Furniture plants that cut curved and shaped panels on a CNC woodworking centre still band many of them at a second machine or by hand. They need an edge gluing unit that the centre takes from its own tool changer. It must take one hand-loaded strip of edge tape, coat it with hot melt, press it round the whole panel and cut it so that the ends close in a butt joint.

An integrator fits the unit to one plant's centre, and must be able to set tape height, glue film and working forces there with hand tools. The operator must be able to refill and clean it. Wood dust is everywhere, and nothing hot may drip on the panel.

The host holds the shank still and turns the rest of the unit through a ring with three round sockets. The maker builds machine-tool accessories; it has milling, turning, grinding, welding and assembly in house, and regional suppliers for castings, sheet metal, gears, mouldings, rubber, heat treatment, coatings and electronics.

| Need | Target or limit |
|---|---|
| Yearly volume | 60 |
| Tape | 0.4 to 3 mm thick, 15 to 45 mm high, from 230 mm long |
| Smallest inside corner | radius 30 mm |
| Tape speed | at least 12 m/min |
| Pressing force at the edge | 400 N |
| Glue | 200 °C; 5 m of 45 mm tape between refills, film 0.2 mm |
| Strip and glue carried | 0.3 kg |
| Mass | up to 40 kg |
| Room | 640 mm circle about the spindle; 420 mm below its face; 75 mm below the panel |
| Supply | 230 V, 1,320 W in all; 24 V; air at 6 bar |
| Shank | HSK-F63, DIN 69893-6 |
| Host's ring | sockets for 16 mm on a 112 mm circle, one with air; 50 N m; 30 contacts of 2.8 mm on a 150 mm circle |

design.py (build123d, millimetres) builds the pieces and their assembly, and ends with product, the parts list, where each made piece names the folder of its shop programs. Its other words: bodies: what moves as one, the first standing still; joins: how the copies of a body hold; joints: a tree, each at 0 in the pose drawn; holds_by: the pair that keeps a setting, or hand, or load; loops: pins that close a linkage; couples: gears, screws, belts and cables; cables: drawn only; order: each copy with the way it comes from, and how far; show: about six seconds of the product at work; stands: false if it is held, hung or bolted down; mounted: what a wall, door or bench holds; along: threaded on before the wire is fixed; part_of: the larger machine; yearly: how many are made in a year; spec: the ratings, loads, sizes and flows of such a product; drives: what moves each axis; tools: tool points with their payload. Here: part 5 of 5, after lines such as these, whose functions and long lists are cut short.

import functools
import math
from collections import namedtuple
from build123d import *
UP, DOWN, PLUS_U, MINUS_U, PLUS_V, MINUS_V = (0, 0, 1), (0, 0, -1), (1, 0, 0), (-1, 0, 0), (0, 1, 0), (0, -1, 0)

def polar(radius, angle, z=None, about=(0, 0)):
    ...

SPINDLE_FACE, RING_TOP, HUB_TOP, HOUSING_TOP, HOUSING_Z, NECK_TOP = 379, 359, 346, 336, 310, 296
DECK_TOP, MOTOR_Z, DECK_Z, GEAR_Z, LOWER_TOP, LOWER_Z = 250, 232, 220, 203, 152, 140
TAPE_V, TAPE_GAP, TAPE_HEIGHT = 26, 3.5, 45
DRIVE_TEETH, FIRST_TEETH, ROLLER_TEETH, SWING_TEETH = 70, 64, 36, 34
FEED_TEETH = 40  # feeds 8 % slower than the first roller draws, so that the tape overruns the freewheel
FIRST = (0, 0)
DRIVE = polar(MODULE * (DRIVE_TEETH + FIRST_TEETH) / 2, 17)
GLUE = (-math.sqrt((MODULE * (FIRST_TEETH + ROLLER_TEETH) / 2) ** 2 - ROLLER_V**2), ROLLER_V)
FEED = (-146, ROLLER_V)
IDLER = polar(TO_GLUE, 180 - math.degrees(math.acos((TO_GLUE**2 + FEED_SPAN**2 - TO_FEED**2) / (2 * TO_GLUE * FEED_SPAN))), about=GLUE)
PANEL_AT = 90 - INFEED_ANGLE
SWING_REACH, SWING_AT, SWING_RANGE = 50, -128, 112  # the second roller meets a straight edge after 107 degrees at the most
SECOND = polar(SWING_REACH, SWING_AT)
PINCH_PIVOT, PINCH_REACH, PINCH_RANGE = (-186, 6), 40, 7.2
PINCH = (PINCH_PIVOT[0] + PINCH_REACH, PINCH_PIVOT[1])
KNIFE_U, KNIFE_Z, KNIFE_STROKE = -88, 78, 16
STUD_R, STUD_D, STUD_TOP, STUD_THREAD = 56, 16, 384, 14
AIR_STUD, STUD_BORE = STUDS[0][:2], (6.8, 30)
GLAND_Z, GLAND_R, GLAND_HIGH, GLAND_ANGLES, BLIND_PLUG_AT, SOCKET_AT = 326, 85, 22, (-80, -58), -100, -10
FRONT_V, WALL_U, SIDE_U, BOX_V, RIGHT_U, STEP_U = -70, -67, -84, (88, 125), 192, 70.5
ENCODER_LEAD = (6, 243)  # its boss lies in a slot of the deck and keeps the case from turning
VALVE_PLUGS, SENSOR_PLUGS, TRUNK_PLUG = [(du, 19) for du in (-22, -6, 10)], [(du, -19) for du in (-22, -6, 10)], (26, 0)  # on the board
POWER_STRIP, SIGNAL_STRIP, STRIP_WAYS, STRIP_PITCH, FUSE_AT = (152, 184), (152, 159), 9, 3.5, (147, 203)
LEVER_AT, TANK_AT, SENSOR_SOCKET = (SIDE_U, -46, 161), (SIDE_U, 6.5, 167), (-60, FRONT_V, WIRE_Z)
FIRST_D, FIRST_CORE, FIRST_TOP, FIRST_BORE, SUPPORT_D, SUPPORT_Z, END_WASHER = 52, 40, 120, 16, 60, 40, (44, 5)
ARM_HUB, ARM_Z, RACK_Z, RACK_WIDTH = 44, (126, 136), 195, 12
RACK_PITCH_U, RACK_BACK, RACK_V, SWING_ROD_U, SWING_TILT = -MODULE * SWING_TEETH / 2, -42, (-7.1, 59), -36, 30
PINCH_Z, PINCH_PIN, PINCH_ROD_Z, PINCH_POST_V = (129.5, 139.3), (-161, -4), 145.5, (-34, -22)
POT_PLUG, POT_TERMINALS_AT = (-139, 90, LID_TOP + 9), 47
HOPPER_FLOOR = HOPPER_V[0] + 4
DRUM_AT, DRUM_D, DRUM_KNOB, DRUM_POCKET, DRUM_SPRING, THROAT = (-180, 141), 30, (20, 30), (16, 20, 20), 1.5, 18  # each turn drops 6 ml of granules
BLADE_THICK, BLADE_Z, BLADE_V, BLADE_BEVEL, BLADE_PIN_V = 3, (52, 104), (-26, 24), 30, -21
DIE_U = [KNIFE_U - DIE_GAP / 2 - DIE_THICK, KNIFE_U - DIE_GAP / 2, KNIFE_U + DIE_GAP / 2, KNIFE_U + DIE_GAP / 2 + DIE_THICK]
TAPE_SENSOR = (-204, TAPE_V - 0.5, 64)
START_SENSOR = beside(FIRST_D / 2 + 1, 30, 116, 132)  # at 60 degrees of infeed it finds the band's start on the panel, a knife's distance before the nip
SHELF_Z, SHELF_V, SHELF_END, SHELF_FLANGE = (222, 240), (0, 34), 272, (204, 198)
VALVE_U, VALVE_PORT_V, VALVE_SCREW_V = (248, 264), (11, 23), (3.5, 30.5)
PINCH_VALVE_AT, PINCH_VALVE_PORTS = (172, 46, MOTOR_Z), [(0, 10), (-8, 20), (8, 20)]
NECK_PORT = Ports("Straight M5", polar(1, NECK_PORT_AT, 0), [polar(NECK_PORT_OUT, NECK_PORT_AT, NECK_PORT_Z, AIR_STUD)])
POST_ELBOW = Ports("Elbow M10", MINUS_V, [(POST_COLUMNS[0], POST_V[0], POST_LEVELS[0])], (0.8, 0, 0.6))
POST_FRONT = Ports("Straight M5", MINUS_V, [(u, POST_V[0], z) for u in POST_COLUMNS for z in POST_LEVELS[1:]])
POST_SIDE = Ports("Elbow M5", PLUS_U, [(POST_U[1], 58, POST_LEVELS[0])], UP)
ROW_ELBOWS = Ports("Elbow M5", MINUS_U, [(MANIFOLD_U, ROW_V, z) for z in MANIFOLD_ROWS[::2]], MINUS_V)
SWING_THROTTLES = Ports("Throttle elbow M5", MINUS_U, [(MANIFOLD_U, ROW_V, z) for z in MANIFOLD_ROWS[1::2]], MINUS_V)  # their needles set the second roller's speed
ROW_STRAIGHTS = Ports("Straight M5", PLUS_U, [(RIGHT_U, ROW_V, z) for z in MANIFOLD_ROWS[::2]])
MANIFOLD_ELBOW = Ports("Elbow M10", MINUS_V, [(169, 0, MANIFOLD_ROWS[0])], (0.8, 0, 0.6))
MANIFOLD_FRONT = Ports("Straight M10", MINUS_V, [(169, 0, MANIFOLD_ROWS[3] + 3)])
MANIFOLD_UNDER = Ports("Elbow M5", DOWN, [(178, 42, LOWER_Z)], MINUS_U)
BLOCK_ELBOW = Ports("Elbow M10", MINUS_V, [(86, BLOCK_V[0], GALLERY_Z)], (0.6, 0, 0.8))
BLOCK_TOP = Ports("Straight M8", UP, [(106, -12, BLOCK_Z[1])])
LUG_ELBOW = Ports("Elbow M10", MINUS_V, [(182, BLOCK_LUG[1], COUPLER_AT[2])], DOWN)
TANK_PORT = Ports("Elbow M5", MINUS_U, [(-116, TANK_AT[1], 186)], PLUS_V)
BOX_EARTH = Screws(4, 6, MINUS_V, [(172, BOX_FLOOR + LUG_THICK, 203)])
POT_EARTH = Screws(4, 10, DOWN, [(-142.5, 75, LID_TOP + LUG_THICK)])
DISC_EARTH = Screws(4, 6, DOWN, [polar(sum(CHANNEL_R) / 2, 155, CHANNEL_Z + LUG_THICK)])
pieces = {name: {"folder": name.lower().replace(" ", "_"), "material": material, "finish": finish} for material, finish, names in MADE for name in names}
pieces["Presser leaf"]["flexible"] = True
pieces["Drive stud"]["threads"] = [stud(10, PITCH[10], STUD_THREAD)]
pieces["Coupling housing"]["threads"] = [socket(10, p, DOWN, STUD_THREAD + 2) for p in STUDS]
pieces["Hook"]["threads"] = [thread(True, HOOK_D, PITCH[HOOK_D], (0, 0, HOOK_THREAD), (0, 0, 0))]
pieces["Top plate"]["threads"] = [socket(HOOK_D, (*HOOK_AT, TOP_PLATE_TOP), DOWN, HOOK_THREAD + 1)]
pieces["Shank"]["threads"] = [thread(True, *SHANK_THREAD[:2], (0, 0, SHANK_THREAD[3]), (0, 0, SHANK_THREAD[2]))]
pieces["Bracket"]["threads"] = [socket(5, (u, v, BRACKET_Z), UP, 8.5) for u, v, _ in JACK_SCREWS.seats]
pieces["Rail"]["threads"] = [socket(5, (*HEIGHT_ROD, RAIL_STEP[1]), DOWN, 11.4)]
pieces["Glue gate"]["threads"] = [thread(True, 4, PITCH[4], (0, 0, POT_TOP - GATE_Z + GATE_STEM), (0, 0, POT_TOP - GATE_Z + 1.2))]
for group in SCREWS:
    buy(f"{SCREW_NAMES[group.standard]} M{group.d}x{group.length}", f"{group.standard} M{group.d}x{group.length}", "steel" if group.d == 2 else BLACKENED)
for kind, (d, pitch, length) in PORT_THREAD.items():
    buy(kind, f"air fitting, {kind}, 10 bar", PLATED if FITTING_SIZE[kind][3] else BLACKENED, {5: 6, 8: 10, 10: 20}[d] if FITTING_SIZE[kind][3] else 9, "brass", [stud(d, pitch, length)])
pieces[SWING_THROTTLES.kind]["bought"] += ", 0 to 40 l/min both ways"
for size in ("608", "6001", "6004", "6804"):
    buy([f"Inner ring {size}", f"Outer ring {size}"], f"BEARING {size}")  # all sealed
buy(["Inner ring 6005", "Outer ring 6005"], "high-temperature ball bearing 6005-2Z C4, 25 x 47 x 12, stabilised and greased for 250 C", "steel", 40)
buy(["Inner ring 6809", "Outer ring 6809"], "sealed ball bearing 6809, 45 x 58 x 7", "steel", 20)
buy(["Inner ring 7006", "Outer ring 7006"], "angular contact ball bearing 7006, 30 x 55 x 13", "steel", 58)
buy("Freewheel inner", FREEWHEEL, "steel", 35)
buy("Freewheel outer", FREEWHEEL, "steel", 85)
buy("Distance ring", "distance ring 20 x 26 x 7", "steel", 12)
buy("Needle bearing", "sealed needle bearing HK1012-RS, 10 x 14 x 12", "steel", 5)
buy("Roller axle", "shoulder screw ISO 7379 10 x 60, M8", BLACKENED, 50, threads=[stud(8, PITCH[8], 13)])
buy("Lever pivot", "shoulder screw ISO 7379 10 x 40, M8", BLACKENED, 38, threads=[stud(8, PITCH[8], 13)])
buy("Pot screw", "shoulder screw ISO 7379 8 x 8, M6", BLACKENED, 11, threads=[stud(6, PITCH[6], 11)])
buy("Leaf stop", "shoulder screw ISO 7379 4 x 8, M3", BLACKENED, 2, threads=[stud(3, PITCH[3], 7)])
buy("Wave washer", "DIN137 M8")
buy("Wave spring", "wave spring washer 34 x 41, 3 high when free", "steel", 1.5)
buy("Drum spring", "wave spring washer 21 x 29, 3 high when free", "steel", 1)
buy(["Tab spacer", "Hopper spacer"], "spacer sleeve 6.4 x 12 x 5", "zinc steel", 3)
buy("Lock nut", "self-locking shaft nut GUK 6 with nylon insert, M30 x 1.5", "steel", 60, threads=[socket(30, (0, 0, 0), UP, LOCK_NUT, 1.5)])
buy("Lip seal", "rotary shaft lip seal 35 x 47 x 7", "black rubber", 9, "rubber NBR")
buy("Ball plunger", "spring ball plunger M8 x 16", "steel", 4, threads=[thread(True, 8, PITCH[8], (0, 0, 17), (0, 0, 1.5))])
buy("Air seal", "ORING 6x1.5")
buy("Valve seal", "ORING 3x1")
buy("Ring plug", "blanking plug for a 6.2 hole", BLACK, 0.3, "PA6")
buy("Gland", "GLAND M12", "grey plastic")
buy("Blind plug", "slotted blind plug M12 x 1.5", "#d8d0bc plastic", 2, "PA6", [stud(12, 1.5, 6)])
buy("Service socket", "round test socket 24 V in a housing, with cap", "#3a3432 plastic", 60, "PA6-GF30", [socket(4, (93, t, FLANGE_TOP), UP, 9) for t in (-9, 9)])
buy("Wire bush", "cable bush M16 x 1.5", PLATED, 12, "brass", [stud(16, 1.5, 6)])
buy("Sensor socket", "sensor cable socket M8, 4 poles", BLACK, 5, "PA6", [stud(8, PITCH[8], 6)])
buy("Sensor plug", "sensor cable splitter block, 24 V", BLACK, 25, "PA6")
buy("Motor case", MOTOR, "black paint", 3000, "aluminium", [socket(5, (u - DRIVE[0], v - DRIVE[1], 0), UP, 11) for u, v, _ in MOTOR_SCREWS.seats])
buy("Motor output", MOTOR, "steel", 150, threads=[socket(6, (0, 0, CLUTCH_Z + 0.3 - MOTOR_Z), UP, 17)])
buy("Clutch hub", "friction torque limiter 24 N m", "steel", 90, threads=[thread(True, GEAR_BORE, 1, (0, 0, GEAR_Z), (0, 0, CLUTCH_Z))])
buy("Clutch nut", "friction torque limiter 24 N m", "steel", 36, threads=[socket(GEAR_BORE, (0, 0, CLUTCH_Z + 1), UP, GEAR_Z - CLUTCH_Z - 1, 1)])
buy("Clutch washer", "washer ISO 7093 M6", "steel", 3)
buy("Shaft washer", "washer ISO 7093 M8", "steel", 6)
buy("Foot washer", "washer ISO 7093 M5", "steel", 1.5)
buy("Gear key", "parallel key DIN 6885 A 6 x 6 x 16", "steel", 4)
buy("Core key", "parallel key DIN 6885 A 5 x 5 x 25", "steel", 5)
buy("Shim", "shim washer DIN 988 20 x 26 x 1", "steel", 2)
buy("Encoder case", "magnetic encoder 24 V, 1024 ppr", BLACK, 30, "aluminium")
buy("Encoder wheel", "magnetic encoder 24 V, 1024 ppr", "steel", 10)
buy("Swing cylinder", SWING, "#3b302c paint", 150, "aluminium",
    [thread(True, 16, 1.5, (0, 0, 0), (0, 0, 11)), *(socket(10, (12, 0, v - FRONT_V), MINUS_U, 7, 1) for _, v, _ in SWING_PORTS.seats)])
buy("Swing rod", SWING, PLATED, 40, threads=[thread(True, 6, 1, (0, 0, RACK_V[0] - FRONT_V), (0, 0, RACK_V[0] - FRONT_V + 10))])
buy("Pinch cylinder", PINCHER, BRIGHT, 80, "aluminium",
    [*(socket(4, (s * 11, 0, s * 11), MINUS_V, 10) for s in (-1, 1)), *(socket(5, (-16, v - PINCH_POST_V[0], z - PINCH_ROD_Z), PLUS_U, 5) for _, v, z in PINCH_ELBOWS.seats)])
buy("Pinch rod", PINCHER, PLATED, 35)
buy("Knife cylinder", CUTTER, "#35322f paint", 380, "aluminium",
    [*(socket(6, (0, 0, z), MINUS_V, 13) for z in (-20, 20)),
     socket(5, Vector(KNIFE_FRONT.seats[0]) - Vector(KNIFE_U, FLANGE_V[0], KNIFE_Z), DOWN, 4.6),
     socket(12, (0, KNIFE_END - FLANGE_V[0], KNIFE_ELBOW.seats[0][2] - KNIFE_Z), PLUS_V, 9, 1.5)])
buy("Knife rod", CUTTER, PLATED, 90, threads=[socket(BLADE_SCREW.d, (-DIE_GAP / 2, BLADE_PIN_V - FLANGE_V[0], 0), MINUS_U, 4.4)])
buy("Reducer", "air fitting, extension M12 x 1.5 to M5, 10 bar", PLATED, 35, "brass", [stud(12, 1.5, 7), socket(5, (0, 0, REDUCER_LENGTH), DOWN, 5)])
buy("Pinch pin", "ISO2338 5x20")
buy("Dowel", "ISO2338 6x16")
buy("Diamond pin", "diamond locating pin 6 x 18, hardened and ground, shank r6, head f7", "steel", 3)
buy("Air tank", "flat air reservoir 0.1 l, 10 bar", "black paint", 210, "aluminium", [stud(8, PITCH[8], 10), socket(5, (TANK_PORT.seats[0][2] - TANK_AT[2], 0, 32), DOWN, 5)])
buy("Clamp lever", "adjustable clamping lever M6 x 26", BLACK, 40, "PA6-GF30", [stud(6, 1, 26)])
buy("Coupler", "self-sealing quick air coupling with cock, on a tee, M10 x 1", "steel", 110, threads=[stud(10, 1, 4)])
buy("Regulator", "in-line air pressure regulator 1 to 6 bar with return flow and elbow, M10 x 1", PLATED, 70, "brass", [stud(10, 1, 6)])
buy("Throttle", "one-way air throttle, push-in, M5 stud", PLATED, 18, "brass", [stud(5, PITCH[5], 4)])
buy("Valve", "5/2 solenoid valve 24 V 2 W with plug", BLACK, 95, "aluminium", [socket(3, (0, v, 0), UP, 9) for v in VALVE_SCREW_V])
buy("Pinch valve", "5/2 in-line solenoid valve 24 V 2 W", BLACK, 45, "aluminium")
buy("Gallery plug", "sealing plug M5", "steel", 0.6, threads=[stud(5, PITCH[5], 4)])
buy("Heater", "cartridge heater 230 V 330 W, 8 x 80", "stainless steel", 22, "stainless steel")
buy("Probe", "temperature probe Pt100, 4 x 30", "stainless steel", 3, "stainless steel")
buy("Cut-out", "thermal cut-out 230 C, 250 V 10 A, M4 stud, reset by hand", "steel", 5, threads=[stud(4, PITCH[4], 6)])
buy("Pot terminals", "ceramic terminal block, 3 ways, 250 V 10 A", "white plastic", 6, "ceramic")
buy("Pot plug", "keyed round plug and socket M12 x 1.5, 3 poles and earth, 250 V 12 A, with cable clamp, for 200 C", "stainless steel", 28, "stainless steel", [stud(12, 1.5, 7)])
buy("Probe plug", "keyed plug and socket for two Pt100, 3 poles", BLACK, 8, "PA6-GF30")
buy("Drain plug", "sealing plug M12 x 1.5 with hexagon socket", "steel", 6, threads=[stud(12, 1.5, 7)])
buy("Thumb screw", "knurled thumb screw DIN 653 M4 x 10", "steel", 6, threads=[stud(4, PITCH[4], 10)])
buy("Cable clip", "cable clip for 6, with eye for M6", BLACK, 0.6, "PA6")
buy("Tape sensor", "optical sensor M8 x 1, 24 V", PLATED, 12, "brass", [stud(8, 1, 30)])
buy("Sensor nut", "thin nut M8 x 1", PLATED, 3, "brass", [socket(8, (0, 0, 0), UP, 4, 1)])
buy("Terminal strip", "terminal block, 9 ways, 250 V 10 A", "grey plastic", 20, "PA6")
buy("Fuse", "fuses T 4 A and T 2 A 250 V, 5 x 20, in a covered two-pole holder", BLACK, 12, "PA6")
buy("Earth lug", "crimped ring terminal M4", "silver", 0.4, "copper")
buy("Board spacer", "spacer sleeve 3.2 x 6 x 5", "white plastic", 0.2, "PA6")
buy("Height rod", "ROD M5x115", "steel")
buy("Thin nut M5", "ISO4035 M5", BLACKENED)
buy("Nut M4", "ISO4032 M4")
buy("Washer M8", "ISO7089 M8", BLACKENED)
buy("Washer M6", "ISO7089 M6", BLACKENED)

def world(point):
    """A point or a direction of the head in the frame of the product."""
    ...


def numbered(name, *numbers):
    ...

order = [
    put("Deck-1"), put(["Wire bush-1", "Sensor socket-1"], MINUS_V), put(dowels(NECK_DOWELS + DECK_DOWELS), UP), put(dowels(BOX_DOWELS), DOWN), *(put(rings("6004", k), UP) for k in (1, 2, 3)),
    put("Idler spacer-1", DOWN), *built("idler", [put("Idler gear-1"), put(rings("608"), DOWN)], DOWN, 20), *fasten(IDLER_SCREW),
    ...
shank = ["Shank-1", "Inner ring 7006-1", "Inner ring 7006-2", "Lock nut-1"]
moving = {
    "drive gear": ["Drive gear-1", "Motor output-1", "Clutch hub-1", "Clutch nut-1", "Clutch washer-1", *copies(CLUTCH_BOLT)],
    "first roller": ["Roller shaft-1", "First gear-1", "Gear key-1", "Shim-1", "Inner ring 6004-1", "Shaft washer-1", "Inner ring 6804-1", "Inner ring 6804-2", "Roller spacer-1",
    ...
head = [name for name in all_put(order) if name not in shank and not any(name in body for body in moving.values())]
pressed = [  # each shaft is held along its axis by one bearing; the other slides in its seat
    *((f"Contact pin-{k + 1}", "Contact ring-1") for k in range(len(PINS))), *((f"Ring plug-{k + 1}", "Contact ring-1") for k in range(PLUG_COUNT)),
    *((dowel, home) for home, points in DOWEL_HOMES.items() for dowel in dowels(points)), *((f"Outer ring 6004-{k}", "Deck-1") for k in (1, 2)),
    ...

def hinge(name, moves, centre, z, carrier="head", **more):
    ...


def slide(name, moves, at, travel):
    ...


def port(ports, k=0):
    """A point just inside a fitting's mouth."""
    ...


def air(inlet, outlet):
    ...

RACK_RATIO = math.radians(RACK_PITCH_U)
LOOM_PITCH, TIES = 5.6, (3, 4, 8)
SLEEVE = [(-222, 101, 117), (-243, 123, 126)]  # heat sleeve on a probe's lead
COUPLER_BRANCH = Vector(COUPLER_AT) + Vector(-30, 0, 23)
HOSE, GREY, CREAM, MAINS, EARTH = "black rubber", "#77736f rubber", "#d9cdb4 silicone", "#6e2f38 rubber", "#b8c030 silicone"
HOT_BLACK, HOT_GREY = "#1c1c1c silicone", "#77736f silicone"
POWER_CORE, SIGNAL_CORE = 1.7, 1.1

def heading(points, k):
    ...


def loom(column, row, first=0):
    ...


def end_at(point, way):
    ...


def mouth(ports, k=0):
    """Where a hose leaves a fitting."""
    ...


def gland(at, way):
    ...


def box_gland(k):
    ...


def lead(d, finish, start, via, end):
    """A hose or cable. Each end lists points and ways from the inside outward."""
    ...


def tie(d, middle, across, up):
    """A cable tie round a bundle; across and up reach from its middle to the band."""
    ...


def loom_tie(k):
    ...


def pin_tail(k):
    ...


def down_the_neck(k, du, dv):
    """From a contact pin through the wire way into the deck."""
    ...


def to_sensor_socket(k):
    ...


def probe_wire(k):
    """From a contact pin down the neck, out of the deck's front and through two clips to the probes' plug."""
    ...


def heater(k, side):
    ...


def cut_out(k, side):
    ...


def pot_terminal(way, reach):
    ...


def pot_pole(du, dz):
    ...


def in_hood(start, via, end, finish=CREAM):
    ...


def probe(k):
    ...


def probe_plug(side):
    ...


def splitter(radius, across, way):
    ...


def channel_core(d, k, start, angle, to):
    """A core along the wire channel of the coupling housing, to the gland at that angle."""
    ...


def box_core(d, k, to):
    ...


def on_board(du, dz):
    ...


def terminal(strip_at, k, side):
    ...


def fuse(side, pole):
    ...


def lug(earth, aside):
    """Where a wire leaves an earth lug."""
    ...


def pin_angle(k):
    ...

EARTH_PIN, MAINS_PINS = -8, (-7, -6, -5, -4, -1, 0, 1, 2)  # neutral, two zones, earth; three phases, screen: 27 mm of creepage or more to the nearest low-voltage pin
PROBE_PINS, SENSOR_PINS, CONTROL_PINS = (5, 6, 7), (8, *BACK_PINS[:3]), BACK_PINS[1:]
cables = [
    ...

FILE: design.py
    lead(4, GREY, mouth(MANIFOLD_UNDER),  # the tank keeps up the supply while the knife cuts
         [(83, 16, 131), (58, 32, 131), (19, 75, 130), (-20, 96, 134), (-62, 98, 134), (-92, 84, 146), (-108, 66, 160), (-122, 45, 178)], mouth(TANK_PORT)),
    lead(7, MAINS, gland(polar(GLAND_R, GLAND_ANGLES[0], GLAND_Z), polar(1, GLAND_ANGLES[0], 0)),  # mains
         [(28, -118, 323), (46, -113, 311), (53, -99, 300), (62, -80, 295), (76, -50, 294), (96, -10, 295), (112, 26, 294), (152, 74, 296), (168, 107, 276), (171, 141, 254), (164, 172, 238), (150, 176, 214)], box_gland(4)),
    lead(7, GREY, gland(polar(GLAND_R, GLAND_ANGLES[1], GLAND_Z), polar(1, GLAND_ANGLES[1], 0)),  # control
         [(58, -104, 322), (54, -114, 311), (60, -105, 298), (70, -83, 294), (84, -54, 294), (91, -30, 289), (90, -4, 286), (90, 31, 290), (82, 84, 287), (76, 130, 275), (85, 176, 242), (112, 195, 204), (139, 191, 170)], box_gland(3)),
    lead(7, HOSE, end_at((DRIVE[0] + 71, DRIVE[1] + 112, MOTOR_Z + 30), PLUS_U), [(192, 155, 254), (194, 176, 233), (177, 177, 210)], box_gland(5)),  # motor
    lead(5, HOSE, end_at((DRIVE[0] + 27, DRIVE[1] + 148, MOTOR_Z + 5.5), DOWN), [(123, 179, 205), (122, 172, 172)], box_gland(9)),  # motor encoder
    lead(6.5, CREAM, end_at((VALVE_U[0], -29, SHELF_Z[1] + 10), DOWN),  # swing valve
         [(238, -30, 209), (228, -4, 183), (225, 28, 170), (225, 62, 168), (218, 124, 179), (184, 159, 186), (110, 184, 193), (67, 174, 198)], box_gland(0)),
    lead(6.5, CREAM, end_at((VALVE_U[1], -29, SHELF_Z[1] + 10), DOWN),  # knife valve
         [(252, -27, 207), (247, -1, 189), (240, 32, 170), (235, 62, 168), (222, 128, 183), (190, 162, 186), (129, 181, 185), (89, 173, 195)], box_gland(1)),
    lead(4, CREAM, end_at(Vector(PINCH_VALVE_AT) + Vector(0, 15, 22), PLUS_V),  # pinch valve
         [(187, 92, 246), (197, 119, 228), (186, 139, 221), (142, 162, 222), (106, 166, 207)], box_gland(2)),
    lead(5, HOSE, end_at((-49, -96, RACK_Z + 8), (-0.5, 0.3, 0.8)),  # reed switches of the swing
         [(-57, -94, 237), (-40, -99, 254), (-11, -98, 261), (11, -90, 262), *loom(0, 0, 5), (204, -25, 240), (215, -31, 209), (210, -22, 179), (212, 29, 165), (216, 96, 162), (202, 138, 158), (154, 174, 151), (75, 178, 155)], box_gland(6)),
    lead(5, HOSE, end_at((KNIFE_U + 13.5, -58, KNIFE_Z + 17), PLUS_V),  # reed switches of the knife
         [(-70, -40, 103), (-76, -34, 119), (-105, -33, 128), (-122, -27, 139), (-132, -14, 173), (-141, -5, 213), *loom(1, 3), (195, -38, 263), (233, -51, 210), (248, -41, 192),
          (249, 1, 173), (249, 38, 160), (233, 103, 160), (210, 140, 154), (164, 166, 144), (97, 170, 150)], box_gland(7)),
    lead(5, HOSE, end_at((FEED[0] - 28, FEED[1], ENCODER_LEAD[1]), MINUS_U),  # tape encoder
         [(-194, 25, 244), (-180, 2, 243), (-155, -5, 232), *loom(0, 1), (204, -40, 245), (224, -42, 206), (228, -36, 186), (230, -3, 172), (232, 60, 158), (218, 120, 162), (174, 166, 172), (140, 172, 171), (109, 168, 162)], box_gland(8)),
    lead(3.5, HOT_BLACK, probe(0), [(-196, 84, 118), (-208, 92, 117), *SLEEVE, (-241, 131, 143), (-227, 124, 160)], probe_plug(-1)),  # probe of the melting zone
    lead(3.5, HOT_BLACK, probe(1),  # probe of the gate zone
         [(-88, 54, 129), (-104, 65, 135), (-140, 77, 134), (-170, 81, 135), (-187, 82, 135), (-195, 82, 126), (-200, 85, 116), (-208, 96, 113), (-223, 114, 124), (-226, 127, 142), (-223, 124, 160)], probe_plug(1)),
    lead(5.5, HOT_GREY, end_at(Vector(POT_PLUG) + Vector(0, 32, 0), PLUS_V),  # both zones, neutral and earth to the pot
         [(-158, 150, 119), (-194, 143, 119), (-207, 119, 113), (-207, 104, 94), (-218, 116, 76), (-230, 130, 95), (-230, 140, 135), (-207, 153, 164), (-167, 161, 175), (-105, 167, 172), (-20, 175, 167),
          (86, 186, 176), (140, 176, 180)], box_gland(10)),
    lead(3, HOSE, end_at(Vector(TAPE_SENSOR) + Vector(0, -30, 0), MINUS_V),  # tape sensor
         [(-205, -22, 79), (-201, -6, 159), (-176, -9, 208), (-159, -21, 236), (-151, -46, 255)], splitter(177, -20, 180)),
    lead(3, HOSE, end_at(Vector(START_SENSOR) + Vector(0, 0, 30), UP),  # start sensor
         [(-48, 108, 180), (-85, 86, 180), (-112, 64, 174), (-124, 44, 168), (-125, 8, 170), (-140, -20, 200), (-152, -30, 225), (-155, -38, 249), (-150, -54, 261)], splitter(177, -8, 180)),
    lead(5, HOSE, splitter(185, 27, 90),  # both sensors
         [(-127, -125, 257), (-102, -105, 252), (-96, -102, 250), (-69, -98, 238)], end_at(Vector(SENSOR_SOCKET) + Vector(0, -11, 0), MINUS_V)),
    *(probe_wire(k) for k in range(len(PROBE_PINS))),
    in_hood(pot_pole(-2, 2), [(-149, 79)], cut_out(0, 1)), in_hood(cut_out(0, -1), [(-155, 71), (-138, 71)], pot_terminal(1, 5)),  # melting zone
    in_hood(pot_terminal(1, 9), [(-137, 77), (-165, 80)], heater(0, 1)), in_hood(pot_terminal(1, 9), [(-140, 79)], heater(1, 1)),
    in_hood(pot_pole(2, 2), [(-122, 77), (-110, 62)], cut_out(1, -1)), in_hood(cut_out(1, 1), [(-113, 56)], pot_terminal(-1, 5)),  # gate zone
    in_hood(pot_terminal(-1, 9), [(-106, 57)], heater(2, 1)),
    in_hood(pot_pole(2, -2), [(-129, 79)], pot_terminal(0, 9)),  # neutral
    in_hood(pot_terminal(0, 5), [(-138, 73), (-165, 72)], heater(0, -1)), in_hood(pot_terminal(0, 5), [(-140, 72)], heater(1, -1)), in_hood(pot_terminal(0, 9), [(-111, 60), (-105, 50)], heater(2, -1)),
    in_hood(pot_pole(-2, -1), [], lug(POT_EARTH, PLUS_V), EARTH),
    *(lead(SIGNAL_CORE, GREY, down_the_neck(k, 1.4 * n - 2, 2), [], to_sensor_socket(n)) for n, k in enumerate(SENSOR_PINS)),
    *(channel_core(POWER_CORE, n, pin_tail(k), pin_angle(k), GLAND_ANGLES[0]) for n, k in enumerate(MAINS_PINS)),
    *(channel_core(SIGNAL_CORE, n, pin_tail(k), pin_angle(k), GLAND_ANGLES[1]) for n, k in enumerate(CONTROL_PINS)),
    channel_core(SIGNAL_CORE, len(CONTROL_PINS), [(Vector(polar(r, SOCKET_AT, GLAND_Z + 3)), Vector(polar(-1, SOCKET_AT, 0))) for r in (87.5, 78)], SOCKET_AT, GLAND_ANGLES[1]),
    *(box_core(1.5, k, on_board(*at)) for k, at in zip((0, 1, 2, 6, 7, 8, 3), [*VALVE_PLUGS, *SENSOR_PLUGS, TRUNK_PLUG])),
    *(box_core(POWER_CORE, k, fuse(side, pole)) for k, side in ((4, -1), (10, 1)) for pole in (-1, 1)),  # the two zones
    *(box_core(POWER_CORE, k, terminal(POWER_STRIP, 0, side)) for k, side in ((4, 1), (10, -1))),  # neutral
    *(box_core(POWER_CORE, k, terminal(POWER_STRIP, n, side)) for k, side in ((4, 1), (5, -1)) for n in (2, 4, 6)),  # the motor's phases
    *(box_core(SIGNAL_CORE, k, terminal(SIGNAL_STRIP, n, side)) for k, side in ((3, 1), (9, -1)) for n in range(6)),  # motor encoder
    *(lead(POWER_CORE, EARTH, end_at(box_gland(k)[0][0], MINUS_V), [(BOX_EARTH.seats[0][0], BOX_V[1] - 9, BOX_EARTH.seats[0][2] + 5 * aside[2])], lug(BOX_EARTH, aside)) for k, aside in ((4, UP), (5, PLUS_U), (10, DOWN))),
    lead(2, EARTH, pin_tail(EARTH_PIN), [], lug(DISC_EARTH, polar(1, 245, 0))),
    lead(8, CREAM, end_at(SLEEVE[0], heading(SLEEVE, 0)), [], end_at(SLEEVE[1], -heading(SLEEVE, 0))),
    *(loom_tie(k) for k in TIES),
    tie(1.5, (50, -113.5, 311), (1, 5, 3), (10, -1, 0)),  # mains and control
    tie(1.5, (-225, 124, 160), (0, 2, 2), (5, 1, 0)),  # the probes' leads
]

product = {
    "name": "Interchangeable edge gluing unit",
    "yearly": 60,
    "part_of": "CNC woodworking centre",
    "stands": False,
    "mounted": ["Shank-1"],
    "pieces": pieces,
    "bodies": {"shank": shank, "head": head, **moving},
    "joins": [*([a, b, "press"] for a, b in pressed), ["Encoder wheel-1", "Feed roller-1", "glue"],
              ["First tyre-1", "First core-1", "overmould"], *([f"Small tyre-{k}", f"Small core-{k}", "overmould"] for k in (1, 2))],
    "joints": [
        hinge("C axis", "head", FIRST, NECK_TOP, "shank"),  # the host's C ring turns it by the three studs
        hinge("roller drive", "drive gear", DRIVE, GEAR_Z),
        hinge("first roller", "first roller", FIRST, GEAR_Z),
        hinge("glue roller", "glue roller", GLUE, GEAR_Z),
        hinge("idler", "idler", IDLER, GEAR_Z),
        hinge("feed roller", "feed roller", FEED, GEAR_Z),
        hinge("swing", "swing arm", FIRST, LOWER_Z, range=[0, SWING_RANGE]),
        hinge("second roller", "second roller", SECOND, 90, "swing arm"),
        slide("rack", "rack", (SWING_ROD_U, FRONT_V, RACK_Z), [RACK_RATIO * SWING_RANGE, 0]),
        hinge("pinch", "pinch lever", PINCH_PIVOT, PINCH_Z[0], range=[0, PINCH_RANGE]),
        hinge("pinch roller", "pinch roller", PINCH, 90, "pinch lever"),
        slide("pinch rod", "pinch rod", (*PINCH_PIN, PINCH_ROD_Z), [0, 3.3]),
        slide("knife", "knife", (KNIFE_U, BLADE_PIN_V, KNIFE_Z), [0, KNIFE_STROKE]),
        {"name": "dosing drum", "type": "hinge", "on": "head", "moves": "dosing drum", "at": world((DRUM_AT[0], HOPPER_FLOOR, DRUM_AT[1])), "axis": world(PLUS_V),
         "holds_by": ["Drum spring-1", "Dosing drum-1"]},
    ],
    "couples": [
        {"follows": "first roller", "drive": "roller drive", "ratio": -DRIVE_TEETH / FIRST_TEETH, "between": ["First gear-1", "Drive gear-1"]},
        {"follows": "glue roller", "drive": "first roller", "ratio": -FIRST_TEETH / ROLLER_TEETH, "between": ["Roller gear-1", "First gear-1"]},
        {"follows": "idler", "drive": "glue roller", "ratio": -1, "between": ["Idler gear-1", "Roller gear-1"]},
        {"follows": "feed roller", "drive": "idler", "ratio": -ROLLER_TEETH / FEED_TEETH, "between": ["Feed gear-1", "Idler gear-1"]},
        {"follows": "rack", "drive": "swing", "ratio": RACK_RATIO, "between": ["Rack-1", "Swing sleeve-1"]},
    ],
    "loops": [{"between": ["pinch lever", "pinch rod"], "type": "slot", "at": world((*PINCH_PIN, PINCH_Z[0] + 5)), "axis": list(UP), "along": world(PLUS_U)}],
    "drives": [  # the cylinders work at 6 bar; rated is what their seals and guides leave
        {"joint": "roller drive", "by": ["Motor case-1", "Motor output-1"], "rated": 20, "peak": 24, "speed": 450, "brake": False},
        {"joint": "swing", "by": ["Swing cylinder-1", "Swing rod-1"], "rated": 3.75, "peak": 4, "speed": 210, "brake": False},
        {"joint": "pinch", "by": ["Pinch cylinder-1", "Pinch rod-1"], "rated": 4.2, "peak": 4.7, "speed": 70, "brake": False},
        {"joint": "knife", "by": ["Knife cylinder-1", "Knife rod-1"], "rated": 1050, "peak": 1150, "speed": 100, "brake": False},
    ],
    "tools": [{"on": "First core-1", "at": world(polar(FIRST_D / 2, PANEL_AT, KNIFE_Z)), "payload_kg": 0.3}],
    "cables": cables,
    "order": order,

    "show": [
        {"move": {"pinch": PINCH_RANGE}, "seconds": 0.4},
        {"move": {"roller drive": 240}, "seconds": 0.8},
        {"move": {"swing": 107, "roller drive": 400, "second roller": -250, "pinch roller": -250}, "seconds": 0.7},
        {"move": {"C axis": 360, "roller drive": 1600, "second roller": -2150, "pinch roller": -2150}, "seconds": 3.6, "steady": True},
        {"move": {"knife": KNIFE_STROKE, "pinch": 0}, "seconds": 0.25},
        {"move": {"knife": 0, "roller drive": 1800, "second roller": -2470}, "seconds": 0.5},
        {"move": {"swing": 0}, "seconds": 0.6},
    ],
    "spec": {
        "grams": 30000,
        "volts": 230,
        "watts": 1320,
        "hot": {name: 200 for name in [*numbered("Heater", 1, 2, 3), "Glue pot-1", "Glue roller-1"]},  # the glue's temperature
        "loads": [
            {"on": "First core-1", "newtons": 400, "way": world(polar(-1, PANEL_AT, 0)), "at": world(polar(FIRST_CORE / 2, PANEL_AT, KNIFE_Z))},
            {"on": "Small core-1", "newtons": 80, "way": world(polar(1, SWING_AT - 90, 0)), "at": world((*SECOND, KNIFE_Z))},
            {"on": "Small core-2", "newtons": 120, "way": world(MINUS_V), "at": world((*PINCH, KNIFE_Z))},
            {"on": "Die-1", "newtons": 1150, "way": world(PLUS_V), "at": world((DIE_U[1], TAPE_V + TAPE_GAP, KNIFE_Z))},
            {"joint": "roller drive", "newton_metres": 24},
        ],
        "flows": [air(world((*AIR_STUD, STUD_TOP - 2)), port(NECK_PORT)), air(port(POST_SIDE), port(POST_ELBOW)), air(port(LUG_ELBOW), world(COUPLER_BRANCH - Vector(UP))),
                  air(port(BLOCK_TOP), port(BLOCK_ELBOW)), air(port(MANIFOLD_ELBOW), port(ROW_STRAIGHTS)), air(port(MANIFOLD_ELBOW), port(MANIFOLD_UNDER)),
                  air(port(ROW_ELBOWS, 1), port(ROW_STRAIGHTS, 1)), air(port(SWING_THROTTLES, 1), port(MANIFOLD_FRONT)),
                  air(port(POST_FRONT, 2), port(POST_FRONT, 0)), air(port(POST_FRONT, 3), port(POST_FRONT, 1))],
    },
}
